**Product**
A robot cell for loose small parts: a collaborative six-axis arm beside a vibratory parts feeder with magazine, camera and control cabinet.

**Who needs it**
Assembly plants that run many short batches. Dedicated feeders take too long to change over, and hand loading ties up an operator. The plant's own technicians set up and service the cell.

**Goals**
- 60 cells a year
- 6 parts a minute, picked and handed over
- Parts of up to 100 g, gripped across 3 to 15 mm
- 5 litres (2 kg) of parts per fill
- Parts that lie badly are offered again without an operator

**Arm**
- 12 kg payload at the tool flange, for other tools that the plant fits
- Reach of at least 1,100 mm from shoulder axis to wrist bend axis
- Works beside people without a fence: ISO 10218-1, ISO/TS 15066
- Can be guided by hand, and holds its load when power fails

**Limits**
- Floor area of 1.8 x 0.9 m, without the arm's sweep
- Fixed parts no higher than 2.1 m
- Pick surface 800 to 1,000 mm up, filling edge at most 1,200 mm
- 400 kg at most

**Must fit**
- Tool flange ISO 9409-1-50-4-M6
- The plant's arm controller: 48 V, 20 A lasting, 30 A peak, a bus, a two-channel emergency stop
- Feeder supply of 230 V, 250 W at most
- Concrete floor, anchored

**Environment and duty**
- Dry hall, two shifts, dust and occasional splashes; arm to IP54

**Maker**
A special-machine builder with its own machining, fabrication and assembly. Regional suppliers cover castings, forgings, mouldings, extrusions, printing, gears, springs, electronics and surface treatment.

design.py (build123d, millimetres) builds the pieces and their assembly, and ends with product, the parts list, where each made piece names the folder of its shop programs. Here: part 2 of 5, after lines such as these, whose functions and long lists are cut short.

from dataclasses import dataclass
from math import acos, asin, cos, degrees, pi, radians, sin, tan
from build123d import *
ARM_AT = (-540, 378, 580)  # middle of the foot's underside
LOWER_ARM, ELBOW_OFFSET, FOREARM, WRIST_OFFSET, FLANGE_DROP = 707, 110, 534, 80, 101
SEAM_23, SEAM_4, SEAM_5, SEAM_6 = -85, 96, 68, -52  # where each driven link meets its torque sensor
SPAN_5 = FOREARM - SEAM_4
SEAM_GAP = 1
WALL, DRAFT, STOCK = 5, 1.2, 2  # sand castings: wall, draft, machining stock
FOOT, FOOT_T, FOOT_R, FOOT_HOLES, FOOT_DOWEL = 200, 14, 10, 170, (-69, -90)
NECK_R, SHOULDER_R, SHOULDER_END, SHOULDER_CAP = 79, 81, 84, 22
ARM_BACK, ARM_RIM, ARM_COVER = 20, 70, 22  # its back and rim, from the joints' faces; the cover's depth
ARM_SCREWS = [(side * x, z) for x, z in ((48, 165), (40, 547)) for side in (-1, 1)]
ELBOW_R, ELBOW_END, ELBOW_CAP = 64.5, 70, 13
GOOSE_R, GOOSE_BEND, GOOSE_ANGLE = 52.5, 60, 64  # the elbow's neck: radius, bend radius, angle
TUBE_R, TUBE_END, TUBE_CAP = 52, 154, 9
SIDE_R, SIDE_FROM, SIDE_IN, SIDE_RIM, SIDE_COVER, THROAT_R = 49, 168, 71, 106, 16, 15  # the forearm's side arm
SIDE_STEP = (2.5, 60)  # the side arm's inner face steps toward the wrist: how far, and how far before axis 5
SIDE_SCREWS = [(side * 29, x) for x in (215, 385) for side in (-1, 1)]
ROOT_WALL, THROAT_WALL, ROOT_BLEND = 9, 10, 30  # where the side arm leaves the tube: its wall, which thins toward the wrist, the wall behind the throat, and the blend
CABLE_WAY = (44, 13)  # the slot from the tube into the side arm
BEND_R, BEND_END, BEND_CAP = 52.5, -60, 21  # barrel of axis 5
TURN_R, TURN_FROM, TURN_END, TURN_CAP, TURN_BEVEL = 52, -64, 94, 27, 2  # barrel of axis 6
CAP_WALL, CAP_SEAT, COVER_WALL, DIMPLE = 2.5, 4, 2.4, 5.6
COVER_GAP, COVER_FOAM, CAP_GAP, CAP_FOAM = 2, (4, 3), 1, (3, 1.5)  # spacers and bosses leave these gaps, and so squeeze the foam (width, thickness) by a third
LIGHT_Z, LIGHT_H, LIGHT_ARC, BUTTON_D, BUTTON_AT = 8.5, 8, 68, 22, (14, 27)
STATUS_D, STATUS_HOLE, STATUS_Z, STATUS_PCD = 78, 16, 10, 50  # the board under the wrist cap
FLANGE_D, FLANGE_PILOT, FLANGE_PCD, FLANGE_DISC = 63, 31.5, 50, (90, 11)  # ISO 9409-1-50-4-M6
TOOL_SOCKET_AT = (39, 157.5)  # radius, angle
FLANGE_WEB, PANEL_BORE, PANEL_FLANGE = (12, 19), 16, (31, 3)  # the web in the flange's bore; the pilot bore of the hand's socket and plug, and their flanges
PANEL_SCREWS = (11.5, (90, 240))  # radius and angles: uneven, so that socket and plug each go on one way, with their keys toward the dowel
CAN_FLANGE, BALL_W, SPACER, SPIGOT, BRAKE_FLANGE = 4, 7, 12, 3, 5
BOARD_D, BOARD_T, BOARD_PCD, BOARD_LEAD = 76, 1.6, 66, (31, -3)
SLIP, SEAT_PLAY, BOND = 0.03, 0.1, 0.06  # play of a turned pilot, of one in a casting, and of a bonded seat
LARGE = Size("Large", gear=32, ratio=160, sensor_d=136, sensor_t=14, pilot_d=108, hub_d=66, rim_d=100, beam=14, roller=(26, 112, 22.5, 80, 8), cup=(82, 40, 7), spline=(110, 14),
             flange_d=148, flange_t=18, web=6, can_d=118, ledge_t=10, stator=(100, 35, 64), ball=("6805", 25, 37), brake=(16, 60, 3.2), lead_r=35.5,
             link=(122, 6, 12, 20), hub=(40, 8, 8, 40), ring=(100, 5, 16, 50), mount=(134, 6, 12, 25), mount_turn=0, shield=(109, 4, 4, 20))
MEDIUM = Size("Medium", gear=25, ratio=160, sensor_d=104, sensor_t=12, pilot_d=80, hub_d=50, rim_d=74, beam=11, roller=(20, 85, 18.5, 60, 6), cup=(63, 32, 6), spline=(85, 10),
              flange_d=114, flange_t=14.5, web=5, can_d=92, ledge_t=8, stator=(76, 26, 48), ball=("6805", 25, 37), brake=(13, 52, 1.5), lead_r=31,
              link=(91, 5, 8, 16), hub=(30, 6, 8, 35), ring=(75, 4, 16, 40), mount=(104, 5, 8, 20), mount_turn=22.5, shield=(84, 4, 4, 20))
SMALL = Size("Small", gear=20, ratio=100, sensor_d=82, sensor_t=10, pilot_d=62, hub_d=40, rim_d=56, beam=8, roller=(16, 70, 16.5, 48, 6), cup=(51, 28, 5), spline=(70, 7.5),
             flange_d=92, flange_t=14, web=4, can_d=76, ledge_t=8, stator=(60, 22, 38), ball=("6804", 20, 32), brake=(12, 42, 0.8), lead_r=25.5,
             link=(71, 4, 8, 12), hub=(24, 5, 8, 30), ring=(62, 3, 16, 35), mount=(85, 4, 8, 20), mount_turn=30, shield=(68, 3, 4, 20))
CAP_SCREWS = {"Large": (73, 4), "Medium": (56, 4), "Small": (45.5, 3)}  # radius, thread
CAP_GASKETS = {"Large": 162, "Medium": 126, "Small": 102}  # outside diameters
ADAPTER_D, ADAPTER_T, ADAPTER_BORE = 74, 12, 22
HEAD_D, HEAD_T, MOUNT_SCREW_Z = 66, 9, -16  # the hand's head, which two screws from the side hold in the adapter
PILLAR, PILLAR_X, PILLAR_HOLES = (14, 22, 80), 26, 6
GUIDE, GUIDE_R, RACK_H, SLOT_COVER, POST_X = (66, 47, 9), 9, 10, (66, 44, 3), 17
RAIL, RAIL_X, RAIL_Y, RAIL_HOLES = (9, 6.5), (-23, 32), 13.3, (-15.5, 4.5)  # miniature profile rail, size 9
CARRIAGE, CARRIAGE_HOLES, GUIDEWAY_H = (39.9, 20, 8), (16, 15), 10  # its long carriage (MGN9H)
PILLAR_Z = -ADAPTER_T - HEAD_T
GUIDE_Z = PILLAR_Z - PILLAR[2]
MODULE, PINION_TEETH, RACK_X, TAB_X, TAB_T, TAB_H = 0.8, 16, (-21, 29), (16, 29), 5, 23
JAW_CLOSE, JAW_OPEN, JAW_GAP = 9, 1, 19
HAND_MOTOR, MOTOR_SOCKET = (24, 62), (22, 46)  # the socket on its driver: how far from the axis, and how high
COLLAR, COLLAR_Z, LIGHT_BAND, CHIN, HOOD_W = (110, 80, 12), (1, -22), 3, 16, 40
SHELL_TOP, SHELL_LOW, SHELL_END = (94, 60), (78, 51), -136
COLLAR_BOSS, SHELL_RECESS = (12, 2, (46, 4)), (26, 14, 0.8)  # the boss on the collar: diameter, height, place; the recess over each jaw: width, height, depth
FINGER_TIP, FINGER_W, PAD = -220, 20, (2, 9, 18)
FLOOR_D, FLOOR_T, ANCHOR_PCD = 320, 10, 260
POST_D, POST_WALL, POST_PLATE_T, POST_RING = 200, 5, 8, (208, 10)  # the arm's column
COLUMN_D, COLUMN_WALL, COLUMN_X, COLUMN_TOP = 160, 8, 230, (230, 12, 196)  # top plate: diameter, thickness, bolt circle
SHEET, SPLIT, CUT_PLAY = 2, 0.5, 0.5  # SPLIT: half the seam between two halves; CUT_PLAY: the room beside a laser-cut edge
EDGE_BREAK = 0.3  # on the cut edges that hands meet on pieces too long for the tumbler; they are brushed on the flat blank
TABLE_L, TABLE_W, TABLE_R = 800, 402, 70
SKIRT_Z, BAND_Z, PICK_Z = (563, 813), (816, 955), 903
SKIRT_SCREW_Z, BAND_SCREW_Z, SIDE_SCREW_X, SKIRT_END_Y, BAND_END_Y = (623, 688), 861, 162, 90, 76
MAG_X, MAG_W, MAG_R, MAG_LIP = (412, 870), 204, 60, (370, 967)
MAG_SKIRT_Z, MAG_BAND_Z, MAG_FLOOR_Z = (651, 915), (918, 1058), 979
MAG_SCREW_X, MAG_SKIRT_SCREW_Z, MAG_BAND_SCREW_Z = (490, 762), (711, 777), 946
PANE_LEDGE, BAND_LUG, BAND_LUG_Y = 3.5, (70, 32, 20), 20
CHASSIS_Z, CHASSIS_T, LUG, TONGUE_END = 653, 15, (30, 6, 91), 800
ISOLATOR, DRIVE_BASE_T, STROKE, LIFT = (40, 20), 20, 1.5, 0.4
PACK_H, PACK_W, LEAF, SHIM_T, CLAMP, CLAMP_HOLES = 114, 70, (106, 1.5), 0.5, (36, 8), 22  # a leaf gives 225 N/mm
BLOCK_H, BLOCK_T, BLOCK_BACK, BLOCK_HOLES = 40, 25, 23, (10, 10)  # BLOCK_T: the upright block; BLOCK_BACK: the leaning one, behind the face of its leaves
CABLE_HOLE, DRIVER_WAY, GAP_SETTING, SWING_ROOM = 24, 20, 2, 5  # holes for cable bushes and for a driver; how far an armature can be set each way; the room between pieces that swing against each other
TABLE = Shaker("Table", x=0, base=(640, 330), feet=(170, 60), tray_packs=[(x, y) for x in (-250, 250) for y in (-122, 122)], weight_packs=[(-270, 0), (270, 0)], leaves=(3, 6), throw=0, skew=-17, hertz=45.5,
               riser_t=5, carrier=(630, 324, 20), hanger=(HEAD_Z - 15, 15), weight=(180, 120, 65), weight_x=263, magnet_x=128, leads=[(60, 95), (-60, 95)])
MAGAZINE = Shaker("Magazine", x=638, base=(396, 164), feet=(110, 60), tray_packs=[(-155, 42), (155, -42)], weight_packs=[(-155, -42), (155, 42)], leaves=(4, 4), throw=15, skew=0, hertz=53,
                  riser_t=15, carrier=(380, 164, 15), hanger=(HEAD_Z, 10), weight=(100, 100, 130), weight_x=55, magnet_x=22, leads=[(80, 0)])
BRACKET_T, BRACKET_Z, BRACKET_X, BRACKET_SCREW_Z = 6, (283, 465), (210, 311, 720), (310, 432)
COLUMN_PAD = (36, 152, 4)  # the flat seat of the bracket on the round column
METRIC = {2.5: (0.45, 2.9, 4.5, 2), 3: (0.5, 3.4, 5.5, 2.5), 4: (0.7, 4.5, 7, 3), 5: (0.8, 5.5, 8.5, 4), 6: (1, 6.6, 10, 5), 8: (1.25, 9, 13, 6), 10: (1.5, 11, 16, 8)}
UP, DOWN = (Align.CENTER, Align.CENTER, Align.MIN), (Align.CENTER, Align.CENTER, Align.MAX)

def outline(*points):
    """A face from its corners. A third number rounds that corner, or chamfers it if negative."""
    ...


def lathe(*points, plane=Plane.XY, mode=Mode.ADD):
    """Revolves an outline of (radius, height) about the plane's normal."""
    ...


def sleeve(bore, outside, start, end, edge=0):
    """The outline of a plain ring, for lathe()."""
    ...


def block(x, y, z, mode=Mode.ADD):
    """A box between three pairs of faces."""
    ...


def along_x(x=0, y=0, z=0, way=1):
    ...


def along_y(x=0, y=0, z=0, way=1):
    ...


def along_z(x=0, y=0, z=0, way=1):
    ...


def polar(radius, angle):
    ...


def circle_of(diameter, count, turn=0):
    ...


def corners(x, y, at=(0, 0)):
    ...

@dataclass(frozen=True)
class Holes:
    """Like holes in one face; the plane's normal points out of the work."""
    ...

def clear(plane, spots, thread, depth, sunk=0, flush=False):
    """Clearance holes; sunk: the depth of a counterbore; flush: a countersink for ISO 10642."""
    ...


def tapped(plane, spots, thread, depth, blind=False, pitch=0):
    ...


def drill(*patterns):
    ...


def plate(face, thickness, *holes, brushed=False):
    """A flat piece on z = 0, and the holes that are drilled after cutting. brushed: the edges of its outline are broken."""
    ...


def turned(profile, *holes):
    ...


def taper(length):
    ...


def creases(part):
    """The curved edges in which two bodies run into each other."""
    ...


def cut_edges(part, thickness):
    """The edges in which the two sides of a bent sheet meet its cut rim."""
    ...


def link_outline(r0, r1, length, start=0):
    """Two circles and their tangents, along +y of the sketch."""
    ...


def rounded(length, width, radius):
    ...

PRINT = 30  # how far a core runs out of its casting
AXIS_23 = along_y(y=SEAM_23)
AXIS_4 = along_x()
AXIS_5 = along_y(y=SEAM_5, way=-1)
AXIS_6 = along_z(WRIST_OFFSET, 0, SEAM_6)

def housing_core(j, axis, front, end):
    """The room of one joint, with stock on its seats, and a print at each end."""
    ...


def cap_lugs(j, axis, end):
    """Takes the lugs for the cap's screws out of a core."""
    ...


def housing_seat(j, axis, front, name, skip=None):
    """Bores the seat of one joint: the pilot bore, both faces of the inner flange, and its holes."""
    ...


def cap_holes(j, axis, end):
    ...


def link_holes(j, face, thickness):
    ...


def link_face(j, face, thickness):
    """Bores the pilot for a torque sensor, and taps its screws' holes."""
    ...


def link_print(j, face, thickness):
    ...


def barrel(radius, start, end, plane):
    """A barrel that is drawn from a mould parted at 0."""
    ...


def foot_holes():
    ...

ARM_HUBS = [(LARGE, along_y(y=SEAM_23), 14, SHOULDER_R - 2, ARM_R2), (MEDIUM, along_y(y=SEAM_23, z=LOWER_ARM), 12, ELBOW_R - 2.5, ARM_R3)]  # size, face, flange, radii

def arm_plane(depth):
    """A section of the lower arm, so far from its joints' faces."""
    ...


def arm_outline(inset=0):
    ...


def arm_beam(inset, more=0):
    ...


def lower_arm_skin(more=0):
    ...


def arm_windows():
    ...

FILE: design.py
def lower_arm_core():
    with BuildPart() as core:
        add(arm_beam(WALL - 0.5))
        for j, face, flange, r, wide in ARM_HUBS:
            lathe((0, -flange), (r - 7, -flange, 3), (wide - 9, -ARM_BACK - 20), (0, -ARM_BACK - 20), plane=face)
            pilot = j.pilot_d / 2 - STOCK
            lathe((0, PRINT), (pilot - 2, PRINT), (pilot, STOCK), (pilot, -flange - 2), (0, -flange - 2), plane=face)
        with Locations(*[arm_plane(ARM_RIM).location * Pos(*spot) for spot in ARM_SCREWS]):
            Cone(6, 8, 10, align=DOWN, mode=Mode.SUBTRACT)
        extrude(arm_plane(ARM_RIM - WALL - 1) * arm_windows(), amount=WALL + 1 + STOCK, dir=(0, -1, 0))
        extrude(arm_plane(ARM_RIM + STOCK) * arm_windows(), amount=PRINT, dir=(0, -1, 0), taper=3)
    return core.part


def arm_cover_holes():
    return tapped(arm_plane(ARM_RIM), ARM_SCREWS, 5, 10)


def make_lower_arm():
    with BuildPart() as arm:
        add(lower_arm_skin())
        add(lower_arm_core(), mode=Mode.SUBTRACT)
        for j, face, flange, _, _ in ARM_HUBS:
            link_face(j, face, flange)
        drill(arm_cover_holes())
    return arm.part


def cover_body(shape, depth, edge, spots, inset):
    """A formed cover's outside or, with its wall as inset, the room under it: a round-edged lid with a dimple at each screw."""
    with BuildPart() as body:
        extrude(shape(inset), amount=depth - inset, dir=(0, 0, 1), taper=4)
        fillet(body.faces().sort_by(Axis.Z)[-1].edges(), edge - inset)
        floor = depth - DIMPLE - inset
        for u, v in spots:
            top = depth - inset
            lathe((0, floor), (6.5 + inset * 0.85, floor, 0.8 + inset), (8.5 + inset * 0.85, top, 3.4 - inset), (14, top), (14, top + 1), (0, top + 1), plane=along_z(u, v), mode=Mode.SUBTRACT)
    return body.part


def cover_holes(depth, spots, thread):
    return clear(along_z(z=depth - DIMPLE), spots, thread, COVER_WALL)


def formed_cover(shape, depth, edge, spots, thread):
    with BuildPart() as cover:
        add(cover_body(shape, depth, edge, spots, 0))
        add(cover_body(shape, depth, edge, spots, COVER_WALL), mode=Mode.SUBTRACT)
        drill(cover_holes(depth, spots, thread))
    return cover.part


def gasket_outline(shape):
    with BuildSketch() as gasket:
        add(shape(0))
        add(shape(COVER_FOAM[0]), mode=Mode.SUBTRACT)
    return gasket.face()


def make_cover_gasket(shape):
    return plate(gasket_outline(shape), COVER_FOAM[1])


ARM_COVER_FORM = (arm_outline, ARM_COVER, 14, ARM_SCREWS)


def make_lower_arm_cover():
    return formed_cover(*ARM_COVER_FORM, 5)


# ---------------------------------------------------------------- elbow: axis 3 along y, axis 4 along x
ELBOW_FACE, ELBOW_FLOOR = along_x(SEAM_4, 0, ELBOW_OFFSET), 9


def goose_neck(radius, end):
    """The elbow's neck: straight from axis 3, then bent round onto axis 4."""
    a = radians(GOOSE_ANGLE)
    run = ELBOW_OFFSET / sin(a) - GOOSE_BEND * tan(a / 2)
    turn_x = ELBOW_OFFSET / tan(a) + GOOSE_BEND * tan(a / 2)
    start = Plane((0, 0, 0), (0, 1, 0), (cos(a), 0, sin(a)))
    disc = Face(Wire.make_circle(radius))
    extrude(start * disc, amount=run)
    revolve(start.offset(run) * disc, Axis((turn_x, 0, ELBOW_OFFSET - GOOSE_BEND), (0, 1, 0)), GOOSE_ANGLE)
    if end > turn_x:
        extrude(along_x(turn_x, 0, ELBOW_OFFSET) * disc, amount=end - turn_x)


def elbow_skin(more=0):
    with BuildPart() as skin:
        barrel(ELBOW_R, SEAM_23 + SEAM_GAP - more, ELBOW_END + more, Plane((0, 0, 0), (0, 0, -1), (0, 1, 0)))
        goose_neck(GOOSE_R, SEAM_4 + more)
        fillet(creases(skin.part), 16)
    return skin.part


def elbow_core():
    with BuildPart() as core:
        goose_neck(GOOSE_R - WALL, 0)
        block((SEAM_4 - ELBOW_FLOOR, SEAM_4), (-GOOSE_R, GOOSE_R), (ELBOW_OFFSET - GOOSE_BEND, ELBOW_OFFSET + GOOSE_R), mode=Mode.SUBTRACT)
        lathe((0, 0), (ELBOW_R, 0), (ELBOW_R, MEDIUM.ledge_end + 7), (0, MEDIUM.ledge_end + 7), plane=AXIS_23, mode=Mode.SUBTRACT)
        link_print(SMALL, ELBOW_FACE, ELBOW_FLOOR)
        housing_core(MEDIUM, AXIS_23, SEAM_GAP, ELBOW_END - SEAM_23)
        cap_lugs(MEDIUM, AXIS_23, ELBOW_END - SEAM_23)
    return core.part


def dress_holes():
    """Two threads in the neck's side, for a customer's hose clips; set screws shut them."""
    return [Holes(Plane((x, y, z), z_dir=way).offset(2), [(0, 0)], 6, 12, "tapped", pitch=1) for x, y, z, way in (
        (81, 0.3 - GOOSE_R, 115, (-0.02, -1, 0.12)), (17, 2.5 - GOOSE_R, 73, (-0.33, -0.93, 0.16)))]


def make_elbow():
    with BuildPart() as elbow:
        add(elbow_skin())
        add(elbow_core(), mode=Mode.SUBTRACT)
        housing_seat(MEDIUM, AXIS_23, SEAM_GAP, "elbow")
        link_face(SMALL, ELBOW_FACE, ELBOW_FLOOR)
        drill(cap_holes(MEDIUM, AXIS_23, ELBOW_END - SEAM_23), *dress_holes())
    return elbow.part


# ---------------------------------------------------------------- forearm: axis 4 along x, from its face at the elbow
FOREARM_FACE, FOREARM_FLOOR = along_y(SPAN_5, SEAM_5, way=-1), 9
SIDE_BOSS = SIDE_COVER + COVER_GAP - DIMPLE - COVER_WALL


def side_plane(y):
    """A section of the forearm's side arm."""
    return Plane((0, y, 0), (0, 0, 1), (0, 1, 0))


def side_outline(inset=0):
    return link_outline(SIDE_R - inset, SIDE_R - inset, SPAN_5 - SIDE_FROM, SIDE_FROM)


def throat(x, y, radius, draft, step=0):
    """Cuts the room for the wrist out of the side arm."""
    ramp = [(SPAN_5 - SIDE_STEP[1] + 2 * step, y - step), (SPAN_5 - SIDE_STEP[1], y)] if step else []
    for way in (1, -1):
        extrude(outline((x, -60), (600, -60), (600, y - step), *ramp, (x, y, radius)), amount=60, dir=(0, 0, way), taper=-draft, mode=Mode.SUBTRACT)


def forearm_skin(more=0):
    with BuildPart() as skin:
        extrude(side_plane(0) * side_outline(), amount=SIDE_RIM + more, dir=(0, 1, 0))
        lathe((0, SEAM_GAP - more), (TUBE_R, SEAM_GAP - more), (TUBE_R, SIDE_FROM + SIDE_R), (0, SIDE_FROM + SIDE_R), plane=Plane((0, 0, 0), (0, -1, 0), (1, 0, 0)))
        fillet(creases(skin.part), ROOT_BLEND)
        throat(TUBE_END + 1, SIDE_IN, THROAT_R, DRAFT, SIDE_STEP[0])
        lathe((0, more), (SMALL.sensor_d / 2 + 3, more), (SMALL.sensor_d / 2 + 3, -6), (0, -6), plane=FOREARM_FACE)
    return skin.part


FOREARM_END = TUBE_END - 2  # the face for the cap
THROAT_BACK = TUBE_END + 1 - THROAT_WALL


def forearm_core():
    with BuildPart() as core:
        extrude(side_plane(TUBE_R) * link_outline(SIDE_R - ROOT_WALL, SIDE_R - WALL, SPAN_5 - SIDE_FROM, SIDE_FROM), amount=SIDE_RIM + PRINT - TUBE_R, dir=(0, 1, 0))
        throat(THROAT_BACK, SEAM_5 + FOREARM_FLOOR, THROAT_R + THROAT_WALL, 0)
        with BuildSketch(side_plane(TUBE_R)):
            with Locations((0, THROAT_BACK - CABLE_WAY[1] / 2)):
                SlotOverall(*CABLE_WAY)
        extrude(amount=-TUBE_R)
        with BuildSketch(side_plane(SIDE_IN)):
            with Locations(*[(u * (SIDE_R - 7) / abs(u), v) for u, v in SIDE_SCREWS]):
                SlotCenterToCenter(2 * (SIDE_R - 7 - SIDE_SCREWS[1][0]), 11)
        extrude(amount=SIDE_RIM + STOCK - SIDE_IN, mode=Mode.SUBTRACT)
        link_print(SMALL, FOREARM_FACE, FOREARM_FLOOR)
        housing_core(SMALL, AXIS_4, SEAM_GAP, FOREARM_END)
        cap_lugs(SMALL, AXIS_4, FOREARM_END)
    return core.part


def side_cover_holes():
    return tapped(side_plane(SIDE_RIM), SIDE_SCREWS, 4, 12, blind=True)


def make_forearm():
    with BuildPart() as forearm:
        add(forearm_skin())
        add(forearm_core(), mode=Mode.SUBTRACT)
        block((FOREARM_END, TUBE_END + 5), (-TUBE_R, TUBE_R + 0.5), (-TUBE_R, TUBE_R), mode=Mode.SUBTRACT)
        housing_seat(SMALL, AXIS_4, SEAM_GAP, "roll")
        link_face(SMALL, FOREARM_FACE, FOREARM_FLOOR)
        drill(cap_holes(SMALL, AXIS_4, FOREARM_END), side_cover_holes())
    return forearm.part


SIDE_COVER_FORM = (side_outline, SIDE_COVER, 8, SIDE_SCREWS)


def make_forearm_cover():
    return formed_cover(*SIDE_COVER_FORM, 4)


def make_cover_spacer(thread, length):
    return turned(sleeve(METRIC[thread][1], 2 * thread, 0, length))


# ---------------------------------------------------------------- wrist: axis 5 along y, axis 6 along z
def wrist_skin(more=0):
    with BuildPart() as skin:
        barrel(BEND_R, BEND_END - more, SEAM_5 - SEAM_GAP + more, Plane((0, 0, 0), (-1, 0, 0), (0, 1, 0)))
        lathe((0, TURN_FROM - more), (TURN_R, TURN_FROM - more), (TURN_R, TURN_END + more), (0, TURN_END + more), plane=along_z(WRIST_OFFSET))
        fillet(creases(skin.part), 12)
    return skin.part


WRIST_SEATS = [(AXIS_5, SEAM_GAP, SEAM_5 - BEND_END), (AXIS_6, TURN_FROM - SEAM_6, TURN_END - SEAM_6)]  # axis, front, end
WRIST_SKIPS = {"bend": 7, "turn": 3}  # each seat leaves out the screw that would meet the other joint


def wrist_core():
    with BuildPart() as core:
        for axis, front, end in WRIST_SEATS:
            housing_core(SMALL, axis, front, end)
        for axis, _, _ in WRIST_SEATS:
            lathe(*sleeve(SMALL.can_d + 1 - 2 * STOCK, 2 * TURN_R - 4, SMALL.ledge_at - STOCK, SMALL.ledge_end + STOCK), plane=axis, mode=Mode.SUBTRACT)
        lathe((0, SMALL.ledge_end + STOCK + 1), (SMALL.can_d / 2 + 1.5, SMALL.ledge_end + STOCK + 1), (SMALL.can_d / 2 + 1.5, 110), (0, 110), plane=AXIS_5)
        for axis, _, end in WRIST_SEATS:
            cap_lugs(SMALL, axis, end)
    return core.part


def make_wrist():
    with BuildPart() as wrist:
        add(wrist_skin())
        add(wrist_core(), mode=Mode.SUBTRACT)
        for (axis, front, end), (name, skip) in zip(WRIST_SEATS, WRIST_SKIPS.items()):
            housing_seat(SMALL, axis, front, name, skip)
            drill(cap_holes(SMALL, axis, end))
        lathe((TURN_R - TURN_BEVEL, 0), (TURN_R + 1, 0), (TURN_R + 1, TURN_BEVEL + 1), plane=along_z(WRIST_OFFSET, 0, TURN_FROM), mode=Mode.SUBTRACT)
    return wrist.part


# ---------------------------------------------------------------- caps, each standing on its four bosses
def cap_screw_holes(j, height):
    radius, thread = CAP_SCREWS[j.name]
    return clear(along_z(z=height), circle_of(2 * radius, 4, 45), thread, height, sunk=height - CAP_SEAT)


def cap_shell(j, radius, height, edge):
    spot, thread = CAP_SCREWS[j.name]
    top = radius - taper(height)
    with BuildPart() as room:
        lathe((0, 0), (radius - CAP_WALL, 0), (top - CAP_WALL, height - CAP_WALL, max(edge - CAP_WALL, 0.5)), (0, height - CAP_WALL))
        with BuildSketch():
            with PolarLocations(spot + 5, 4, 45):
                SlotCenterToCenter(10, METRIC[thread][2] + 5)
        extrude(amount=height, mode=Mode.SUBTRACT)
    with BuildPart() as cap:
        lathe((0, 0), (radius, 0), (top, height, edge), (0, height))
        add(room.part.solids().sort_by(SortBy.VOLUME)[-1], mode=Mode.SUBTRACT)
        lathe(*sleeve(CAP_GASKETS[j.name] - 2 * CAP_FOAM[0] - 0.4, 2 * radius + 2, 0, CAP_GAP), mode=Mode.SUBTRACT)
        drill(cap_screw_holes(j, height))
    return cap.part


def cap_gasket_outline(j):
    return disc_outline(CAP_GASKETS[j.name], CAP_GASKETS[j.name] - 2 * CAP_FOAM[0])


def make_cap_gasket(j):
    return plate(cap_gasket_outline(j), CAP_FOAM[1])


def make_shoulder_cap():
    return cap_shell(LARGE, SHOULDER_R, SHOULDER_CAP, 15)


def make_elbow_cap():
    return cap_shell(MEDIUM, ELBOW_R - taper(ELBOW_END), ELBOW_CAP, 9)


def make_forearm_cap():
    return cap_shell(SMALL, TUBE_R, TUBE_CAP + 2, 3)


def make_bend_cap():
    return cap_shell(SMALL, BEND_R - taper(BEND_END), BEND_CAP, 4)


def light_arc(inside, outside, play):
    """One of the four windows of the light ring, about +x."""
    half = (inside + outside) / 2 * sin(radians(LIGHT_ARC / 2))
    with BuildPart() as arc:
        with BuildSketch(along_x(z=LIGHT_Z)):
            SlotOverall(2 * half + 2 * play, LIGHT_H + 2 * play)
        extrude(amount=outside + 1)
        lathe(*sleeve(2 * inside, 2 * outside, 0, TURN_CAP), mode=Mode.INTERSECT)
    return arc.part


def status_board_holes():
    return Holes(along_z(way=-1), circle_of(STATUS_PCD, 3, 90), 3.2, BOARD_T)


def make_wrist_cap():
    """The cap over axis 6, with the light ring's windows and the two hand-guiding buttons."""
    with BuildPart() as cap:
        add(cap_shell(SMALL, TURN_R, TURN_CAP, 7))
        with PolarLocations(0, 4):
            add(light_arc(TURN_R - 4, TURN_R + 2, 0.25), mode=Mode.SUBTRACT)
        spot, thread = CAP_SCREWS[SMALL.name]
        with BuildSketch(along_z(z=TURN_CAP)):  # the screws' wells are open to the side, above the light ring
            with PolarLocations(spot + 5, 4, 45):
                SlotCenterToCenter(10, METRIC[thread][2] + 1)
        extrude(amount=LIGHT_Z + LIGHT_H - TURN_CAP, mode=Mode.SUBTRACT)
        posts = [(u, -v) for u, v in status_board_holes().spots]
        with Locations(*[(u, v, STATUS_Z + BOARD_T) for u, v in posts]):
            Cylinder(3.5, TURN_CAP - STATUS_Z - BOARD_T - 1, align=UP)
            Cylinder(1.15, 10, align=UP, mode=Mode.SUBTRACT)
        with Locations(*[(side * BUTTON_AT[0], BUTTON_AT[1], TURN_CAP) for side in (-1, 1)]):
            Cylinder(BUTTON_D / 2 + 0.2, 1, align=DOWN, mode=Mode.SUBTRACT)
            Cylinder(3, CAP_WALL, align=DOWN, mode=Mode.SUBTRACT)
    return cap.part


def make_light_guide():
    return light_arc(TURN_R - 3.8, TURN_R + 0.2, 0)


def make_button():
    return turned([(0, 0), (BUTTON_D / 2, 0), (BUTTON_D / 2, 1.6, 0.6), (0, 1.6)])


def make_status_board():
    return turned(sleeve(STATUS_HOLE, STATUS_D, 0, BOARD_T), status_board_holes())


# ---------------------------------------------------------------- tool flange; z = 0 is its face, ISO 9409-1-50-4-M6
FLANGE_L = FLANGE_DROP + SEAM_6


def tool_flange_profile():
    disc, bore = FLANGE_L - FLANGE_DISC[1], FLANGE_PILOT / 2
    return [(bore, 0, -0.5), (FLANGE_D / 2, 0, -0.5), (FLANGE_D / 2, disc, 2), (FLANGE_DISC[0] / 2, disc, -0.5), (FLANGE_DISC[0] / 2, FLANGE_L, -0.5), (SMALL.pilot_d / 2, FLANGE_L, -0.5),
            (SMALL.pilot_d / 2, FLANGE_L - SPIGOT - 0.5), (bore, FLANGE_L - SPIGOT - 0.5, -0.5), (bore, FLANGE_WEB[1]), (PANEL_BORE / 2, FLANGE_WEB[1]), (PANEL_BORE / 2, FLANGE_WEB[0], -0.5), (bore, FLANGE_WEB[0])]


def panel_spots():
    return [polar(PANEL_SCREWS[0], angle) for angle in PANEL_SCREWS[1]]


def panel_threads(z, depth):
    return tapped(along_z(z=z, way=-1), panel_spots(), 3, depth)


def tool_flange_holes():
    face, (r, turn) = along_z(way=-1), (TOOL_SOCKET_AT[0], radians(TOOL_SOCKET_AT[1]))
    out = Vector(cos(turn), sin(turn), 0)
    return [tapped(face, circle_of(FLANGE_PCD, 4, 45), 6, 12, blind=True), Holes(face, [(0, FLANGE_PCD / 2)], 6, 8, "reamed", blind=True),
            panel_threads(FLANGE_WEB[0], FLANGE_WEB[1] - FLANGE_WEB[0]), link_holes(SMALL, along_z(z=FLANGE_L), FLANGE_DISC[1]),
            tapped(along_z(r * out.X, r * out.Y, FLANGE_L - FLANGE_DISC[1], -1), [(0, 0)], 8, 4, blind=True, pitch=1),
            Holes(Plane(out * FLANGE_DISC[0] / 2 + Vector(0, 0, FLANGE_L - 6), z_dir=out), [(0, 0)], 3.5, (FLANGE_DISC[0] - FLANGE_PILOT) / 2 + 1)]


def make_tool_flange():
    return turned(tool_flange_profile(), *tool_flange_holes())


def make_blanking_plug():
    """Shuts the mouth of the cross hole for the tool socket's lead."""
    return turned([(0, -0.1), (1.78, -0.1), (1.78, -2.4, -0.3), (0, -2.4)])


def make_tool_socket():
    return turned([(0, 3), (4, 3), (4, 0), (5.5, 0), (5.5, -4), (5, -4), (5, -16, -0.8), (3, -16), (3, -8), (0, -8)])


PLUG_NOSE, PLUG_KEY, SOCKET_L, PLUG_PLAY = (8, 8), (2, 1), 17, 0.2  # the plug's nose: diameter, length; its key: width, height; the play round both
PLUG_TIP = FLANGE_WEB[0] - PANEL_FLANGE[1] + PLUG_NOSE[1]


def panel_flange_holes():
    """Countersunk, so that the screws set the key's angle."""
    return clear(along_z(z=-PANEL_FLANGE[1], way=-1), panel_spots(), 3, PANEL_FLANGE[1], flush=True)


def plug_key(play, start, end, mode=Mode.ADD):
    """The key or its way, on the dowel's side; the first 1.5 is the lead-in."""
    half, ramp, lead = PLUG_KEY[0] / 2 + play, 0.6 if play else -0.6, 1.5 if end > start else -1.5
    extrude(along_y(way=-1) * outline((-half - ramp, start), (half + ramp, start), (half, start + lead), (half, end), (-half, end), (-half, start + lead)), amount=PLUG_NOSE[0] / 2 + PLUG_KEY[1] + play, mode=mode)


def make_hand_socket():
    """Four poles; it lies behind the flange's centring depth, and goes in without being turned."""
    body, rim, face, mouth = (PANEL_BORE - SEAT_PLAY) / 2, PANEL_FLANGE[0] / 2, -PANEL_FLANGE[1], PLUG_NOSE[0] / 2 + PLUG_PLAY
    floor = face + PLUG_NOSE[1] + 1
    with BuildPart() as socket:
        lathe((0, SOCKET_L), (body, SOCKET_L, -1), (body, 0), (rim, 0, -0.3), (rim, face), (mouth, face, -1), (mouth, floor), (0, floor))
        plug_key(PLUG_PLAY, face, floor, Mode.SUBTRACT)
        drill(panel_flange_holes())
    return socket.part


def make_hand_plug():
    """It is screwed under the hand's head, and mates as the hand is pushed on. Its lead ends in a plug for the motor."""
    body, rim, face, nose, tip = (PANEL_BORE - SEAT_PLAY) / 2, PANEL_FLANGE[0] / 2, -PANEL_FLANGE[1], PLUG_NOSE[0] / 2, PLUG_TIP - PILLAR_Z
    root = tip - PLUG_NOSE[1] - 1
    with BuildPart() as plug:
        lathe((0, face), (rim, face), (rim, 0, -0.3), (body, 0), (body, HEAD_T + 3, -1), (nose + 1.5, HEAD_T + 3), (nose + 1.5, root), (nose, root), (nose, tip, -0.8), (0, tip))
        plug_key(0, tip - 1, root)
        drill(panel_flange_holes())
    return plug.part


# ================================================================ the hand
PITCH_R = MODULE * PINION_TEETH / 2
CARRIAGE_Z = GUIDE_Z - GUIDE[2]
RACK_Z = CARRIAGE_Z - GUIDEWAY_H  # the rack's top, under its rail
GUIDE_END = RACK_Z - RACK_H  # the slot cover's top
BACKLASH, JAW_PLAY = 0.08, 0.5
TAB_BACK, RACK_BACK = FINGER_W / 2 + TAB_T - 0.05, RAIL_Y + RAIL[0] / 2
FINGER_SCREWS = [((TAB_X[0] + TAB_X[1]) / 2, GUIDE_END - TAB_H + dz) for dz in (4, 11)]
SHELL_SCREW_Z = GUIDE_Z + 5


def adapter_profile():
    """Its rim centres on the outside of the ISO 9409-1 flange; its skirt takes the hand's head."""
    rim, bore, skirt, low = (FLANGE_D + SLIP) / 2, ADAPTER_BORE / 2, HEAD_D / 2, PILLAR_Z + 0.2
    return [(bore, -ADAPTER_T, -0.5), (skirt, -ADAPTER_T), (skirt, low, -0.5), (ADAPTER_D / 2, low, -0.5), (ADAPTER_D / 2, 2), (rim + 2, 9), (rim, 9, -0.5), (rim, 0), (bore, 0, -0.5)]


def pillar_spots():
    return corners(PILLAR_X, PILLAR_HOLES)


def mount_faces(x, y):
    """Where the two screws that hold the hand come in: on its far sides."""
    return along_x(x, 0, MOUNT_SCREW_Z), along_y(0, y, MOUNT_SCREW_Z)


def adapter_holes():
    under = along_z(z=-ADAPTER_T, way=-1)
    return [clear(under, circle_of(FLANGE_PCD, 4, 45), 6, ADAPTER_T, sunk=6.5), Holes(along_z(), [(0, -FLANGE_PCD / 2)], 6.1, 5.5, blind=True),
            *[clear(face, [(0, 0)], 4, (ADAPTER_D - HEAD_D) / 2 + 0.5, sunk=1) for face in mount_faces(ADAPTER_D / 2, ADAPTER_D / 2)]]


def make_hand_adapter():
    return turned(adapter_profile(), *adapter_holes())

def hand_head_profile():
    r = (HEAD_D - 2 * SLIP) / 2
    return [(PANEL_BORE / 2, PILLAR_Z, -0.5), (r, PILLAR_Z, -0.3), (r, -ADAPTER_T, -0.8), (PANEL_BORE / 2, -ADAPTER_T)]


def hand_head_holes():
    top = along_z(z=-ADAPTER_T)
    return [panel_threads(PILLAR_Z, HEAD_T), clear(top, pillar_spots(), 4, HEAD_T, flush=True), *[tapped(face, [(0, 0)], 4, 10, blind=True) for face in mount_faces(HEAD_D / 2, HEAD_D / 2)]]


def make_hand_head():
    return turned(hand_head_profile(), *hand_head_holes())


def pillar_holes():
    spots = [(0, -PILLAR_HOLES), (0, PILLAR_HOLES)]
    return [tapped(along_z(), spots, 4, 10, blind=True), tapped(along_z(z=-PILLAR[2], way=-1), spots, 4, 10, blind=True),
            tapped(along_x(PILLAR[0] / 2, 0, SHELL_SCREW_Z - PILLAR_Z), [(0, 0)], 3, PILLAR[0])]


def make_hand_pillar():
    with BuildPart() as pillar:
        Box(*PILLAR, align=DOWN)
        drill(*pillar_holes())
    return pillar.part


POSTS = [(-POST_X, 0), (POST_X, 0)]


def guide_holes():
    """From below: pillars, motor, its pilot, the cover's posts. From above: the carriages' inner screws, sunk under the motor, and their outer ones."""
    under, top, (x, y) = along_z(z=CARRIAGE_Z, way=-1), along_z(z=GUIDE_Z), CARRIAGE_HOLES
    return [clear(under, pillar_spots(), 4, GUIDE[2], sunk=4.5), clear(under, [(-9.5, 0), (9.5, 0)], 2.5, GUIDE[2], sunk=3), Holes(under, [(0, 0)], 10, GUIDE[2], "reamed"), tapped(under, POSTS, 3, GUIDE[2]),
            clear(top, corners(x / 2, RAIL_Y - y / 2), 3, GUIDE[2], sunk=4), clear(top, corners(x / 2, RAIL_Y + y / 2), 3, GUIDE[2])]


def make_jaw_guide():
    with BuildPart() as guide:
        extrude(along_z(z=CARRIAGE_Z) * rounded(*GUIDE[:2], GUIDE_R), amount=GUIDE[2])
        drill(*guide_holes())
    return guide.part


def rail_section(play=0):
    """Across the rail, with a ball track on each side."""
    w, h = RAIL[0] / 2 + play, RAIL[1] + play
    half = [(w, 0), (w, 3.4 + play), (w - 1, 4.4), (w, 5.4 - play), (w, h)]
    return outline(*half, *[(-u, v) for u, v in half[::-1]])


def rail_holes():
    return tapped(along_z(way=-1), [(x, 0) for x in RAIL_HOLES], 3, RAIL[1])


def make_jaw_rail():
    with BuildPart() as rail:
        extrude(along_x(RAIL_X[0]) * rail_section(), amount=RAIL_X[1] - RAIL_X[0])
        drill(rail_holes())
    return rail.part


def carriage_holes():
    return tapped(along_z(z=GUIDEWAY_H), corners(CARRIAGE_HOLES[0] / 2, CARRIAGE_HOLES[1] / 2), 3, 4)


def make_rail_carriage():
    with BuildPart() as carriage:
        with Locations((0, 0, GUIDEWAY_H)):
            Box(*CARRIAGE, align=DOWN)
        extrude(along_x() * rail_section(SLIP), amount=CARRIAGE[0], both=True, mode=Mode.SUBTRACT)
        drill(carriage_holes())
    return carriage.part


def slot_cover_outline():
    """The ends of the two slots stop the jaws."""
    with BuildSketch() as cover:
        RectangleRounded(*SLOT_COVER[:2], 7)
        for side in (1, -1):
            with Locations((side * (sum(TAB_X) + JAW_OPEN - JAW_CLOSE) / 2, side * (TAB_BACK - TAB_T / 2))):
                Rectangle(TAB_X[1] - TAB_X[0] + JAW_OPEN + JAW_CLOSE + 0.4, TAB_T + 1.2, mode=Mode.SUBTRACT)
    return cover.face()


def slot_cover_holes():
    return clear(along_z(way=-1), POSTS, 3, SLOT_COVER[2])


def make_slot_cover():
    return plate(slot_cover_outline(), SLOT_COVER[2], slot_cover_holes())


def make_cover_post():
    return turned(sleeve(3.2, 6, GUIDE_END, CARRIAGE_Z))


def rack_gaps():
    """The middle of each gap between the rack's teeth."""
    return [k * pi * MODULE for k in range(-2, 7)]


def jaw_holes():
    return [tapped(along_y(y=TAB_BACK), [(x, -z) for x, z in FINGER_SCREWS], 3, TAB_T),
            clear(along_z(y=RAIL_Y, z=GUIDE_END + JAW_PLAY, way=-1), rail_holes().spots, 3, RACK_H - JAW_PLAY, sunk=4.5)]


def jaw_outline():
    """The rack and its tab, seen from the side; a relief in the corner clears the slot's end."""
    top, low, tip = RACK_Z, GUIDE_END + JAW_PLAY, GUIDE_END - TAB_H
    return outline((RACK_X[0], top), (RACK_X[0], low), (TAB_X[0] - 6, low), (TAB_X[0] - 6, low + 3, 2.6), (TAB_X[0], low + 3, 2.6), (TAB_X[0], tip), (TAB_X[1], tip), (TAB_X[1], top))


def make_jaw():
    slope, half = tan(radians(20)), pi * MODULE / 4 + BACKLASH / 2
    with BuildPart() as jaw:
        extrude(along_y(y=RACK_BACK, way=-1) * jaw_outline(), amount=RACK_BACK - PITCH_R + MODULE, dir=(0, -1, 0))
        for side in ((0, TAB_BACK - TAB_T), (TAB_BACK, RACK_BACK)):
            block(RACK_X, side, (GUIDE_END - TAB_H, GUIDE_END + JAW_PLAY), mode=Mode.SUBTRACT)
        with BuildSketch(along_z(z=GUIDE_END)):
            with Locations(*[(x, PITCH_R) for x in rack_gaps()]):
                add(outline((-half - 1.5 * MODULE * slope, -1.5 * MODULE), (half + 1.5 * MODULE * slope, -1.5 * MODULE), (half - 1.25 * MODULE * slope, 1.25 * MODULE), (1.25 * MODULE * slope - half, 1.25 * MODULE)))
        extrude(amount=RACK_H, mode=Mode.SUBTRACT)
        drill(*jaw_holes())
    return jaw.part


PINION_W, MOTOR_SHAFT, KEY = 8, 6, (2, 4)  # the key's width, and how far its way reaches from the axis


def pinion_profile():
    return sleeve(MOTOR_SHAFT, 2 * (PITCH_R + MODULE), 0, PINION_W, 0.3)


def make_pinion():
    """Involute teeth, the first about +x."""
    base, root, tip = PITCH_R * cos(radians(20)), PITCH_R - 1.25 * MODULE, PITCH_R + MODULE
    involute = lambda r: tan(acos(min(base / r, 1))) - acos(min(base / r, 1))
    half = lambda r: (pi * MODULE / 2 - BACKLASH) / 2 / PITCH_R + involute(PITCH_R) - involute(r)
    at = lambda r, a: (r * cos(a), r * sin(a))
    radii = [base + (tip - base) * k / 4 for k in range(5)]
    with BuildPart() as pinion:
        with BuildSketch():
            with BuildLine():
                for k in range(PINION_TEETH):
                    a, step = 2 * pi * k / PINION_TEETH, 2 * pi / PINION_TEETH
                    for side in (-1, 1):
                        Line(at(root, a + side * half(base)), at(base, a + side * half(base)))
                        Spline(*[at(r, a + side * half(r)) for r in radii])
                    ThreePointArc(at(tip, a - half(tip)), at(tip, a), at(tip, a + half(tip)))
                    ThreePointArc(at(root, a + half(base)), at(root, a + step / 2), at(root, a + step - half(base)))
            make_face()
        extrude(amount=PINION_W, dir=(0, 0, 1))
        lathe(*pinion_profile(), mode=Mode.INTERSECT)
        block((0, KEY[1]), (-KEY[0] / 2, KEY[0] / 2), (0, PINION_W), mode=Mode.SUBTRACT)
    return pinion.part


def hand_motor_holes():
    return tapped(along_z(way=-1), [(-9.5, 0), (9.5, 0)], 2.5, 6)


def make_hand_motor():
    r, length = HAND_MOTOR[0] / 2, HAND_MOTOR[1]
    with BuildPart() as motor:
        lathe((MOTOR_SHAFT / 2 + 0.03, -2), (4.98, -2, -0.3), (4.98, 0), (r, 0), (r, 24), (r - 1, 24), (r - 1, length, -1), (0, length), (0, 12), (MOTOR_SHAFT / 2 + 0.03, 12))
        block((-6, 6), (-MOTOR_SOCKET[0] - 3, 0), (MOTOR_SOCKET[1] - 12, MOTOR_SOCKET[1]))
        drill(hand_motor_holes())
    return motor.part


def make_hand_motor_shaft():
    r, tip = (MOTOR_SHAFT - SLIP) / 2, GUIDE_END + 1 - GUIDE_Z
    with BuildPart() as shaft:
        lathe((0, tip), (r, tip, -0.3), (r, 11.95), (0, 11.95))
        block((0, KEY[1] - 0.2), (SLIP / 2 - KEY[0] / 2, KEY[0] / 2 - SLIP / 2), (tip + 0.5, tip + PINION_W - 0.5))
    return shaft.part


def finger_holes():
    return clear(along_y(y=-FINGER_W / 2, way=-1), FINGER_SCREWS, 3, FINGER_W, sunk=4.5)


def make_finger():
    """Two cheeks take the jaw's tab between them, so that the screws needn't bear the grip's moment."""
    inner, top, face = JAW_GAP / 2, SHELL_END - 1, TAB_BACK - TAB_T
    with BuildPart() as finger:
        extrude(along_y(way=-1) * outline((inner, top), (37, top, 2), (35, top - 38, 90), (inner + 10, FINGER_TIP, 4), (inner, FINGER_TIP, 1)), amount=FINGER_W, both=True)
        extrude(along_x() * outline((-FINGER_W / 2, top), (face, top), (face, top - 28, 60), (PAD[1] / 2 + 1, FINGER_TIP), (-PAD[1] / 2 - 1, FINGER_TIP), (-FINGER_W / 2, top - 28, 60)), amount=40, mode=Mode.INTERSECT)
        extrude(along_x(inner) * outline((face, top), (face + TAB_T, top), (face + TAB_T, top - 17), (face - 1, top - 24)), amount=35 - inner, dir=(1, 0, 0))
        block((TAB_X[0] - 0.15, TAB_X[1] + 0.15), (face, FINGER_W), (GUIDE_END - TAB_H - 0.4, top), mode=Mode.SUBTRACT)
        block((0, inner + PAD[0] - 0.3), (-FINGER_W, FINGER_W), (FINGER_TIP, FINGER_TIP + PAD[2] + 0.5), mode=Mode.SUBTRACT)
        drill(finger_holes())
    return finger.part


def finger_pad_outline():
    return rounded(PAD[1], PAD[2], 2)


def make_finger_pad():
    return plate(finger_pad_outline(), PAD[0])


def collar_ring(top, low, grow=0):
    extrude(along_z(z=low) * rounded(COLLAR[0] + 2 * grow, COLLAR[1] + 2 * grow, COLLAR[2] + grow), amount=top - low)


def make_hand_collar():
    with BuildPart() as collar:
        collar_ring(*COLLAR_Z)
        fillet(collar.faces().sort_by(Axis.Z)[-1].edges(), 2)
        extrude(along_z(z=COLLAR_Z[1]) * rounded(COLLAR[0] - 5, COLLAR[1] - 5, COLLAR[2] - 2.5), amount=COLLAR_Z[0] - COLLAR_Z[1] - 3, mode=Mode.SUBTRACT)
        with Locations((0, 0, COLLAR_Z[0])):
            Cylinder(ADAPTER_D / 2 + 0.3, 4, align=DOWN, mode=Mode.SUBTRACT)
        with Locations((*COLLAR_BOSS[2], COLLAR_Z[0])):
            Cylinder(COLLAR_BOSS[0] / 2, COLLAR_BOSS[1], align=UP)
        drill(*[Holes(face, [(0, 0)], 8, 3) for face in mount_faces(COLLAR[0] / 2, COLLAR[1] / 2)])  # for the screws that hold the hand
    return collar.part


SHELL_Z = COLLAR_Z[1] - LIGHT_BAND
SHELL_LEAN = (SHELL_TOP[1] - SHELL_LOW[1]) / 2 / (SHELL_Z - SHELL_END)
SHELL_FRONT = Plane((0, -SHELL_TOP[1] / 2, SHELL_Z), (1, 0, 0), (0, -1, -SHELL_LEAN))


def make_light_band():
    with BuildPart() as band:
        collar_ring(COLLAR_Z[1], SHELL_Z, 0.6)
        extrude(along_z(z=SHELL_Z) * rounded(SHELL_TOP[0] - 5, SHELL_TOP[1] - 5, 2), amount=LIGHT_BAND, mode=Mode.SUBTRACT)
    return band.part


def shell_body(grow=0, mode=Mode.ADD):
    loft([along_z(z=z) * rounded(size[0] + 2 * grow, size[1] + 2 * grow, 5 + grow) for z, size in ((SHELL_Z, SHELL_TOP), (SHELL_END, SHELL_LOW))], mode=mode)


def make_hand_bow():
    """Under the light band, one at the front and one at the back."""
    with BuildPart() as bow:
        extrude(along_z(z=SHELL_Z) * rounded(*COLLAR), amount=-CHIN - 1, taper=12)
        with BuildSketch(along_y(y=-HOOD_W / 2 - 0.1, way=-1)):
            with BuildLine():
                arc = ThreePointArc((-COLLAR[0] / 2, SHELL_Z - 2), (0, SHELL_Z - CHIN), (COLLAR[0] / 2, SHELL_Z - 2))
                Polyline(arc @ 1, (COLLAR[0] / 2, 0), (-COLLAR[0] / 2, 0), arc @ 0)
            make_face()
        extrude(amount=COLLAR[1], mode=Mode.INTERSECT)
        shell_body(0.1, Mode.SUBTRACT)
    return bow.part


def make_cable_hood():
    with BuildPart() as hood:
        out = COLLAR[0] / 2 + 2
        extrude(along_y(way=-1) * outline((40, SHELL_Z), (out, SHELL_Z), (out, SHELL_Z - 34, 8), (43, SHELL_Z - 46), (40, SHELL_Z - 46)), amount=HOOD_W / 2, both=True)
        shell_body(0.1, Mode.SUBTRACT)
    return hood.part


def trapezium(top, low, start, end):
    return outline((-top, -start), (-low, -end), (low, -end), (top, -start))


def shell_holes():
    return [clear(along_x(side * SHELL_TOP[0] / 2, 0, SHELL_SCREW_Z, side), [(0, 0)], 3, 15, sunk=SHELL_TOP[0] / 2 - 38) for side in (1, -1)]


def make_hand_shell():
    with BuildPart() as shell:
        shell_body()
        for turn in (0, 180):
            face = Plane(Rot(0, 0, turn) * SHELL_FRONT.location)
            extrude(face.offset(-1) * trapezium(32.5, 24, 28, 100), amount=5, taper=10)
            loft([face.offset(4) * trapezium(26, 19.5, 34, 94), face.offset(0.5) * trapezium(21.5, 16, 39, 89)], mode=Mode.SUBTRACT)
        shell_body(-2.2, Mode.SUBTRACT)
        width, height, depth = SHELL_RECESS
        for side in (1, -1):
            flank = Plane((side * SHELL_LOW[0] / 2, 0, SHELL_END), (0, side, 0), (side, 0, (SHELL_LOW[0] - SHELL_TOP[0]) / 2 / (SHELL_Z - SHELL_END)))
            extrude(flank * rounded(width, 2 * height, 2), amount=depth, both=True, mode=Mode.SUBTRACT)
            lathe((0, GUIDE[0] / 2 + 0.1), (5.5, GUIDE[0] / 2 + 0.1), (5.5, 40.3), (0, 40.3), plane=along_x(z=SHELL_SCREW_Z, way=side))
        drill(*shell_holes())
    return shell.part


def make_hand_guard():
    """The bevelled frame on each broad face of the shell; drawn on that face."""
    low = SHELL_Z - SHELL_END
    with BuildPart() as guard:
        extrude(outline((-44, -25, 2), (-38, -low, 5), (38, -low, 5), (44, -25, 2), (33.3, -25), (24.3, -100.4), (-24.3, -100.4), (-33.3, -25)), amount=3, taper=10)
    return guard.part


# ================================================================ columns
POST_H = ARM_AT[2] - POST_PLATE_T - POST_RING[1] - FLOOR_T
COLUMN_H = CHASSIS_Z - COLUMN_TOP[1] - FLOOR_T


def disc_outline(diameter, bore, spots=(), hole=0):
    with BuildSketch() as disc:
        Circle(diameter / 2)
        Circle(bore / 2, mode=Mode.SUBTRACT)
        if spots:
            with Locations(*spots):
                Circle(hole / 2, mode=Mode.SUBTRACT)
    return disc.face()


def floor_plate_outline():
    return disc_outline(FLOOR_D, 60, circle_of(ANCHOR_PCD, 4), 14)


def make_floor_plate():
    return plate(floor_plate_outline(), FLOOR_T, brushed=True)


def make_post():
    return turned(sleeve(POST_D - 2 * POST_WALL, POST_D, 0, POST_H))


def post_ring_outline():
    return disc_outline(POST_RING[0], 150)


def make_post_ring():
    return plate(post_ring_outline(), POST_RING[1])


def post_plate_outline():
    with BuildSketch() as top:
        RectangleRounded(FOOT, FOOT, FOOT_R)
        Circle(60, mode=Mode.SUBTRACT)
    return top.face()


def post_plate_holes():
    top = along_z(z=POST_PLATE_T)
    return [tapped(top, foot_holes().spots, 8, POST_PLATE_T), Holes(top, [FOOT_DOWEL], 6, POST_PLATE_T, "reamed")]


def make_post_plate():
    return plate(post_plate_outline(), POST_PLATE_T, *post_plate_holes())


def column_holes():
    return tapped(along_y(y=-COLUMN_D / 2, way=-1), [(0, z - FLOOR_T) for z in BRACKET_SCREW_Z], 10, COLUMN_WALL + 1)


def make_front_column():
    return turned(sleeve(COLUMN_D - 2 * COLUMN_WALL, COLUMN_D, 0, COLUMN_H))


def make_rear_column():
    return turned(sleeve(COLUMN_D - 2 * COLUMN_WALL, COLUMN_D, 0, COLUMN_H), column_holes())


def column_pad_outline():
    return rounded(*COLUMN_PAD[:2], 4)


def column_pad_holes():
    return tapped(along_z(z=COLUMN_PAD[2]), [(0, z - sum(BRACKET_SCREW_Z) / 2) for z in BRACKET_SCREW_Z], 10, COLUMN_PAD[2])


def make_column_pad():
    return plate(column_pad_outline(), COLUMN_PAD[2], column_pad_holes())


def column_top_outline():
    return disc_outline(COLUMN_TOP[0], 120)


def column_top_holes():
    return tapped(along_z(z=COLUMN_TOP[1]), circle_of(COLUMN_TOP[2], 4), 10, COLUMN_TOP[1])


def make_column_top():
    return plate(column_top_outline(), COLUMN_TOP[1], column_top_holes())


# ================================================================ chassis
CHASSIS_HALF = (TABLE_L / 2 - SHEET - LUG[1], TABLE_W / 2 - SHEET - LUG[1])
TONGUE = MAG_W / 2 - SHEET - LUG[1]
CHEEK_FROM, CHEEK_H = CHASSIS_HALF[0] + 12, (45, MAG_SKIRT_SCREW_Z[1] + 14 - CHASSIS_Z)
LUG_Z = sum(SKIRT_SCREW_Z) / 2
LAMP_LEAD = (-120, 170)  # where the backlight's lead goes down
CHASSIS_LEADS = [(MAGAZINE.x + MAGAZINE.leads[0][0], 0), LAMP_LEAD]
STRAP_Y, CHASSIS_EARTH = 40, (702, 50)  # earth screws: for the drives' straps, and underneath for the wire from the cabinet


def earth_hole(face, x, depth):
    return tapped(face, [(x, 0)], 6, depth)


def feet_of(drive):
    return corners(*drive.feet, at=(drive.x, 0))


def column_bolts():
    return [(side * COLUMN_X + u, v) for side in (-1, 1) for u, v in column_top_holes().spots]


def driver_ways():
    """Slots under the screws that free the table's tray."""
    with Locations(*lift_spots(1)):
        SlotCenterToCenter(2 * BLOCK_HOLES[1], DRIVER_WAY, rotation=90, mode=Mode.SUBTRACT)


def chassis_outline():
    x, y = CHASSIS_HALF
    r = TABLE_R - SHEET - LUG[1]
    with BuildSketch() as chassis:
        add(outline((-x, -y, r), (x, -y, r), (x, -TONGUE), (TONGUE_END, -TONGUE), (TONGUE_END, TONGUE), (x, TONGUE), (x, y, r), (-x, y, r)))
        RectangleRounded(200, 250, 30, mode=Mode.SUBTRACT)
        with Locations(*CHASSIS_LEADS):
            Circle(CABLE_HOLE / 2, mode=Mode.SUBTRACT)
        with Locations(*column_bolts()):
            Circle(5.5, mode=Mode.SUBTRACT)
        driver_ways()
    return chassis.face()


def chassis_holes():
    top = along_z(z=CHASSIS_T)
    return [tapped(top, feet_of(TABLE) + feet_of(MAGAZINE), 8, CHASSIS_T), tapped(top, [(drive.strap_x, STRAP_Y) for drive in (TABLE, MAGAZINE)], 6, CHASSIS_T),
            earth_hole(along_z(y=CHASSIS_EARTH[1], way=-1), CHASSIS_EARTH[0], CHASSIS_T)]


def make_chassis():
    return plate(chassis_outline(), CHASSIS_T, *chassis_holes(), brushed=True)


def lug_outline():
    return rounded(LUG[0], LUG[2], 4)


def lug_holes():
    return tapped(along_z(z=LUG[1]), [(0, z - LUG_Z) for z in SKIRT_SCREW_Z], 6, LUG[1])


def make_skirt_lug():
    return plate(lug_outline(), LUG[1], lug_holes())


def cheek_outline():
    low, high = CHEEK_H
    posts = [p for x in MAG_SCREW_X[::-1] for p in ((x + 18, low, 8), (x + 18, high, 5), (x - 18, high, 5), (x - 18, low, 8))]
    return outline((CHEEK_FROM, 0), (TONGUE_END, 0), (TONGUE_END, low, 5), *posts, (CHEEK_FROM, low, 5))


def cheek_holes():
    return tapped(along_z(z=LUG[1]), [(x, z - CHASSIS_Z) for x in MAG_SCREW_X for z in MAG_SKIRT_SCREW_Z], 6, LUG[1])


def make_cheek():
    return plate(cheek_outline(), LUG[1], cheek_holes())


# ================================================================ shrouds: each half runs along one long side and turns in at its ends
@dataclass(frozen=True)
class Shroud:
    x: tuple  # from, to
    width: float
    radius: float
    z: tuple
    closed: bool  # True if it turns in at both ends, else at +x only
    side: list  # screws (x, z)
    ends: list = ()  # screws (end, y, z)
    notch: tuple = ()  # a notch at the +x end's seam: y, from z, to z
    lip: tuple = ()  # the side runs on over the table: to x, from z


TABLE_X = (-TABLE_L / 2, TABLE_L / 2)
SIDE_XS = (-SIDE_SCREW_X, SIDE_SCREW_X)
TABLE_SKIRT = Shroud(TABLE_X, TABLE_W, TABLE_R, SKIRT_Z, True, [(x, z) for x in SIDE_XS for z in SKIRT_SCREW_Z], [(-1, SKIRT_END_Y, z) for z in SKIRT_SCREW_Z],
                     notch=(TONGUE + 3, CHASSIS_Z - 3, CHASSIS_Z + CHASSIS_T + 3))
TABLE_BAND = Shroud(TABLE_X, TABLE_W, TABLE_R, BAND_Z, True, [(x, BAND_SCREW_Z) for x in SIDE_XS], [(end, BAND_END_Y, BAND_SCREW_Z) for end in (-1, 1)])
MAG_SKIRT = Shroud(MAG_X, MAG_W, MAG_R, MAG_SKIRT_Z, False, [(x, z) for x in MAG_SCREW_X for z in MAG_SKIRT_SCREW_Z])
MAG_BAND = Shroud(MAG_X, MAG_W, MAG_R, MAG_BAND_Z, False, [(x, MAG_BAND_SCREW_Z) for x in MAG_SCREW_X], [(1, BAND_LUG_Y, MAG_BAND_SCREW_Z)], lip=MAG_LIP)


def shroud_holes(s, side=-1):
    ends = [clear(along_x(s.x[end > 0], side * y, z, end), [(0, 0)], 6, SHEET) for end, y, z in s.ends]
    return [clear(along_y(y=side * s.width / 2, way=side), [(x, -side * z) for x, z in s.side], 6, SHEET), *ends]


def shroud(s, side=-1):
    y, inner = -s.width / 2, s.radius - SHEET
    start = [(s.x[0] + SHEET, y + SHEET, inner), (s.x[0] + SHEET, -SPLIT), (s.x[0], -SPLIT), (s.x[0], y, s.radius)] if s.closed else [(s.x[0], y + SHEET), (s.x[0], y)]
    with BuildPart() as half:
        extrude(along_z(z=s.z[0]) * outline(*start, (s.x[1], y, s.radius), (s.x[1], -SPLIT), (s.x[1] - SHEET, -SPLIT), (s.x[1] - SHEET, y + SHEET, inner)), amount=s.z[1] - s.z[0])
        if s.lip:
            block((s.lip[0], s.x[0]), (y, y + SHEET), (s.lip[1], s.z[1]))
        if s.notch:
            block((s.x[1] - 5, s.x[1] + 1), (-s.notch[0], 0), s.notch[1:], mode=Mode.SUBTRACT)
        chamfer(cut_edges(half.part, SHEET), EDGE_BREAK)
        drill(*shroud_holes(s))
        if side > 0:
            mirror(about=Plane.XZ, mode=Mode.REPLACE)
    return half.part


def make_table_skirt(side):
    return shroud(TABLE_SKIRT, side)


def make_table_band():
    return shroud(TABLE_BAND)


def make_magazine_skirt(side):
    return shroud(MAG_SKIRT, side)


def make_magazine_band(side):
    return shroud(MAG_BAND, side)


# ================================================================ vibratory drives
CLAMP_Z = (LEAF[0] - CLAMP[0]) / 2
CLAMP_SPOTS = [(0, -CLAMP_HOLES), (0, CLAMP_HOLES)]


def leaves_of(drive):
    """A pack's middle; z runs up the leaves, x across them."""
    return Pos(0, 0, PACK_H / 2) * Rot(0, drive.throw, 0)


def stack_of(count):
    return count * (LEAF[1] + SHIM_T) - SHIM_T


def block_shift(drive, count):
    """A spring block is drawn for a pack of no thickness, and stands so far out from its pack's middle."""
    return stack_of(count) / 2 / cos(radians(drive.throw))


def block_screw_x(drive):
    return BLOCK_HOLES[0] if drive.throw else BLOCK_T / 2


def make_isolator():
    d, h = ISOLATOR
    return turned([(0, -13), (4, -13, -0.6), (4, 0), (d / 2, 0), (d / 2, 2), (d / 2 - 2, h / 2, 20), (d / 2, h - 2), (d / 2, h), (4, h), (4, h - 11), (0, h - 11)])


def pack_places(drive, packs):
    """Leaning packs all face one way; upright ones face the middle, so that the drive is the same from both ends."""
    return [Pos(x, y) * Rot(0, 0, drive.skew + 180 * (x < 0 and not drive.throw)) for x, y in packs]


def pack_screws(drive, working, side):
    """The screws of the feet (side 1) or heads (side -1) of the packs under the tray, or of those under the counterweight."""
    packs, count = (drive.tray_packs, drive.leaves[0]) if working else (drive.weight_packs, drive.leaves[1])
    heads = [place * Pos(side * (block_shift(drive, count) + block_screw_x(drive)), v) for place in pack_places(drive, packs) for v in (-BLOCK_HOLES[1], BLOCK_HOLES[1])]
    return [(head.position.X, head.position.Y) for head in heads]


def drive_base_outline(drive):
    with BuildSketch() as base:
        RectangleRounded(*drive.base, 15)
        with Locations(*drive.leads):
            Circle(CABLE_HOLE / 2, mode=Mode.SUBTRACT)
        if drive is TABLE:
            driver_ways()
    return base.face()


def drive_base_holes(drive):
    top, feet = along_z(z=DRIVE_BASE_T), pack_screws(drive, True, 1) + pack_screws(drive, False, 1)
    return [clear(along_z(way=-1), [(x, -y) for x, y in feet], 8, DRIVE_BASE_T), clear(top, corners(*drive.feet), 8, DRIVE_BASE_T), earth_hole(top, drive.inward * (drive.base[0] / 2 - 9), DRIVE_BASE_T)]


def make_drive_base(drive):
    return plate(drive_base_outline(drive), DRIVE_BASE_T, *drive_base_holes(drive))


def block_face(drive, z):
    """Where the face of a spring block is, at that height."""
    return (z - PACK_H / 2) * tan(radians(drive.throw))


def block_back(drive):
    return BLOCK_BACK if drive.throw else BLOCK_T


def clamp_plane(drive, x):
    return Plane(leaves_of(drive) * Pos(x, 0, -CLAMP_Z) * Rot(0, -90, 0))


def spring_block_holes(drive):
    count = drive.leaves[0]
    face = Plane(Pos(-block_shift(drive, count), 0) * clamp_plane(drive, stack_of(count) / 2).location)
    seat = tapped(face, CLAMP_SPOTS, 8, 17, blind=True) if drive.throw else tapped(face, CLAMP_SPOTS, 8, BLOCK_T)
    return [seat, tapped(along_z(block_screw_x(drive), way=-1), [(0, -BLOCK_HOLES[1]), (0, BLOCK_HOLES[1])], 8, 20, blind=True)]


def make_spring_block(drive):
    back = block_back(drive)
    with BuildPart() as foot:
        extrude(along_y(way=-1) * outline((block_face(drive, 0), 0), (back, 0), (back, BLOCK_H), (block_face(drive, BLOCK_H), BLOCK_H)), amount=PACK_W / 2, both=True)
        drill(*spring_block_holes(drive))
    return foot.part


def clamp_outline():
    with BuildSketch() as clamp:
        RectangleRounded(CLAMP[0], PACK_W, 2)
        with Locations(*CLAMP_SPOTS):
            Circle(4.5, mode=Mode.SUBTRACT)
    return clamp.face()


def make_spring_clamp():
    return plate(clamp_outline(), CLAMP[1])


def make_spring_shim():
    return plate(clamp_outline(), SHIM_T)
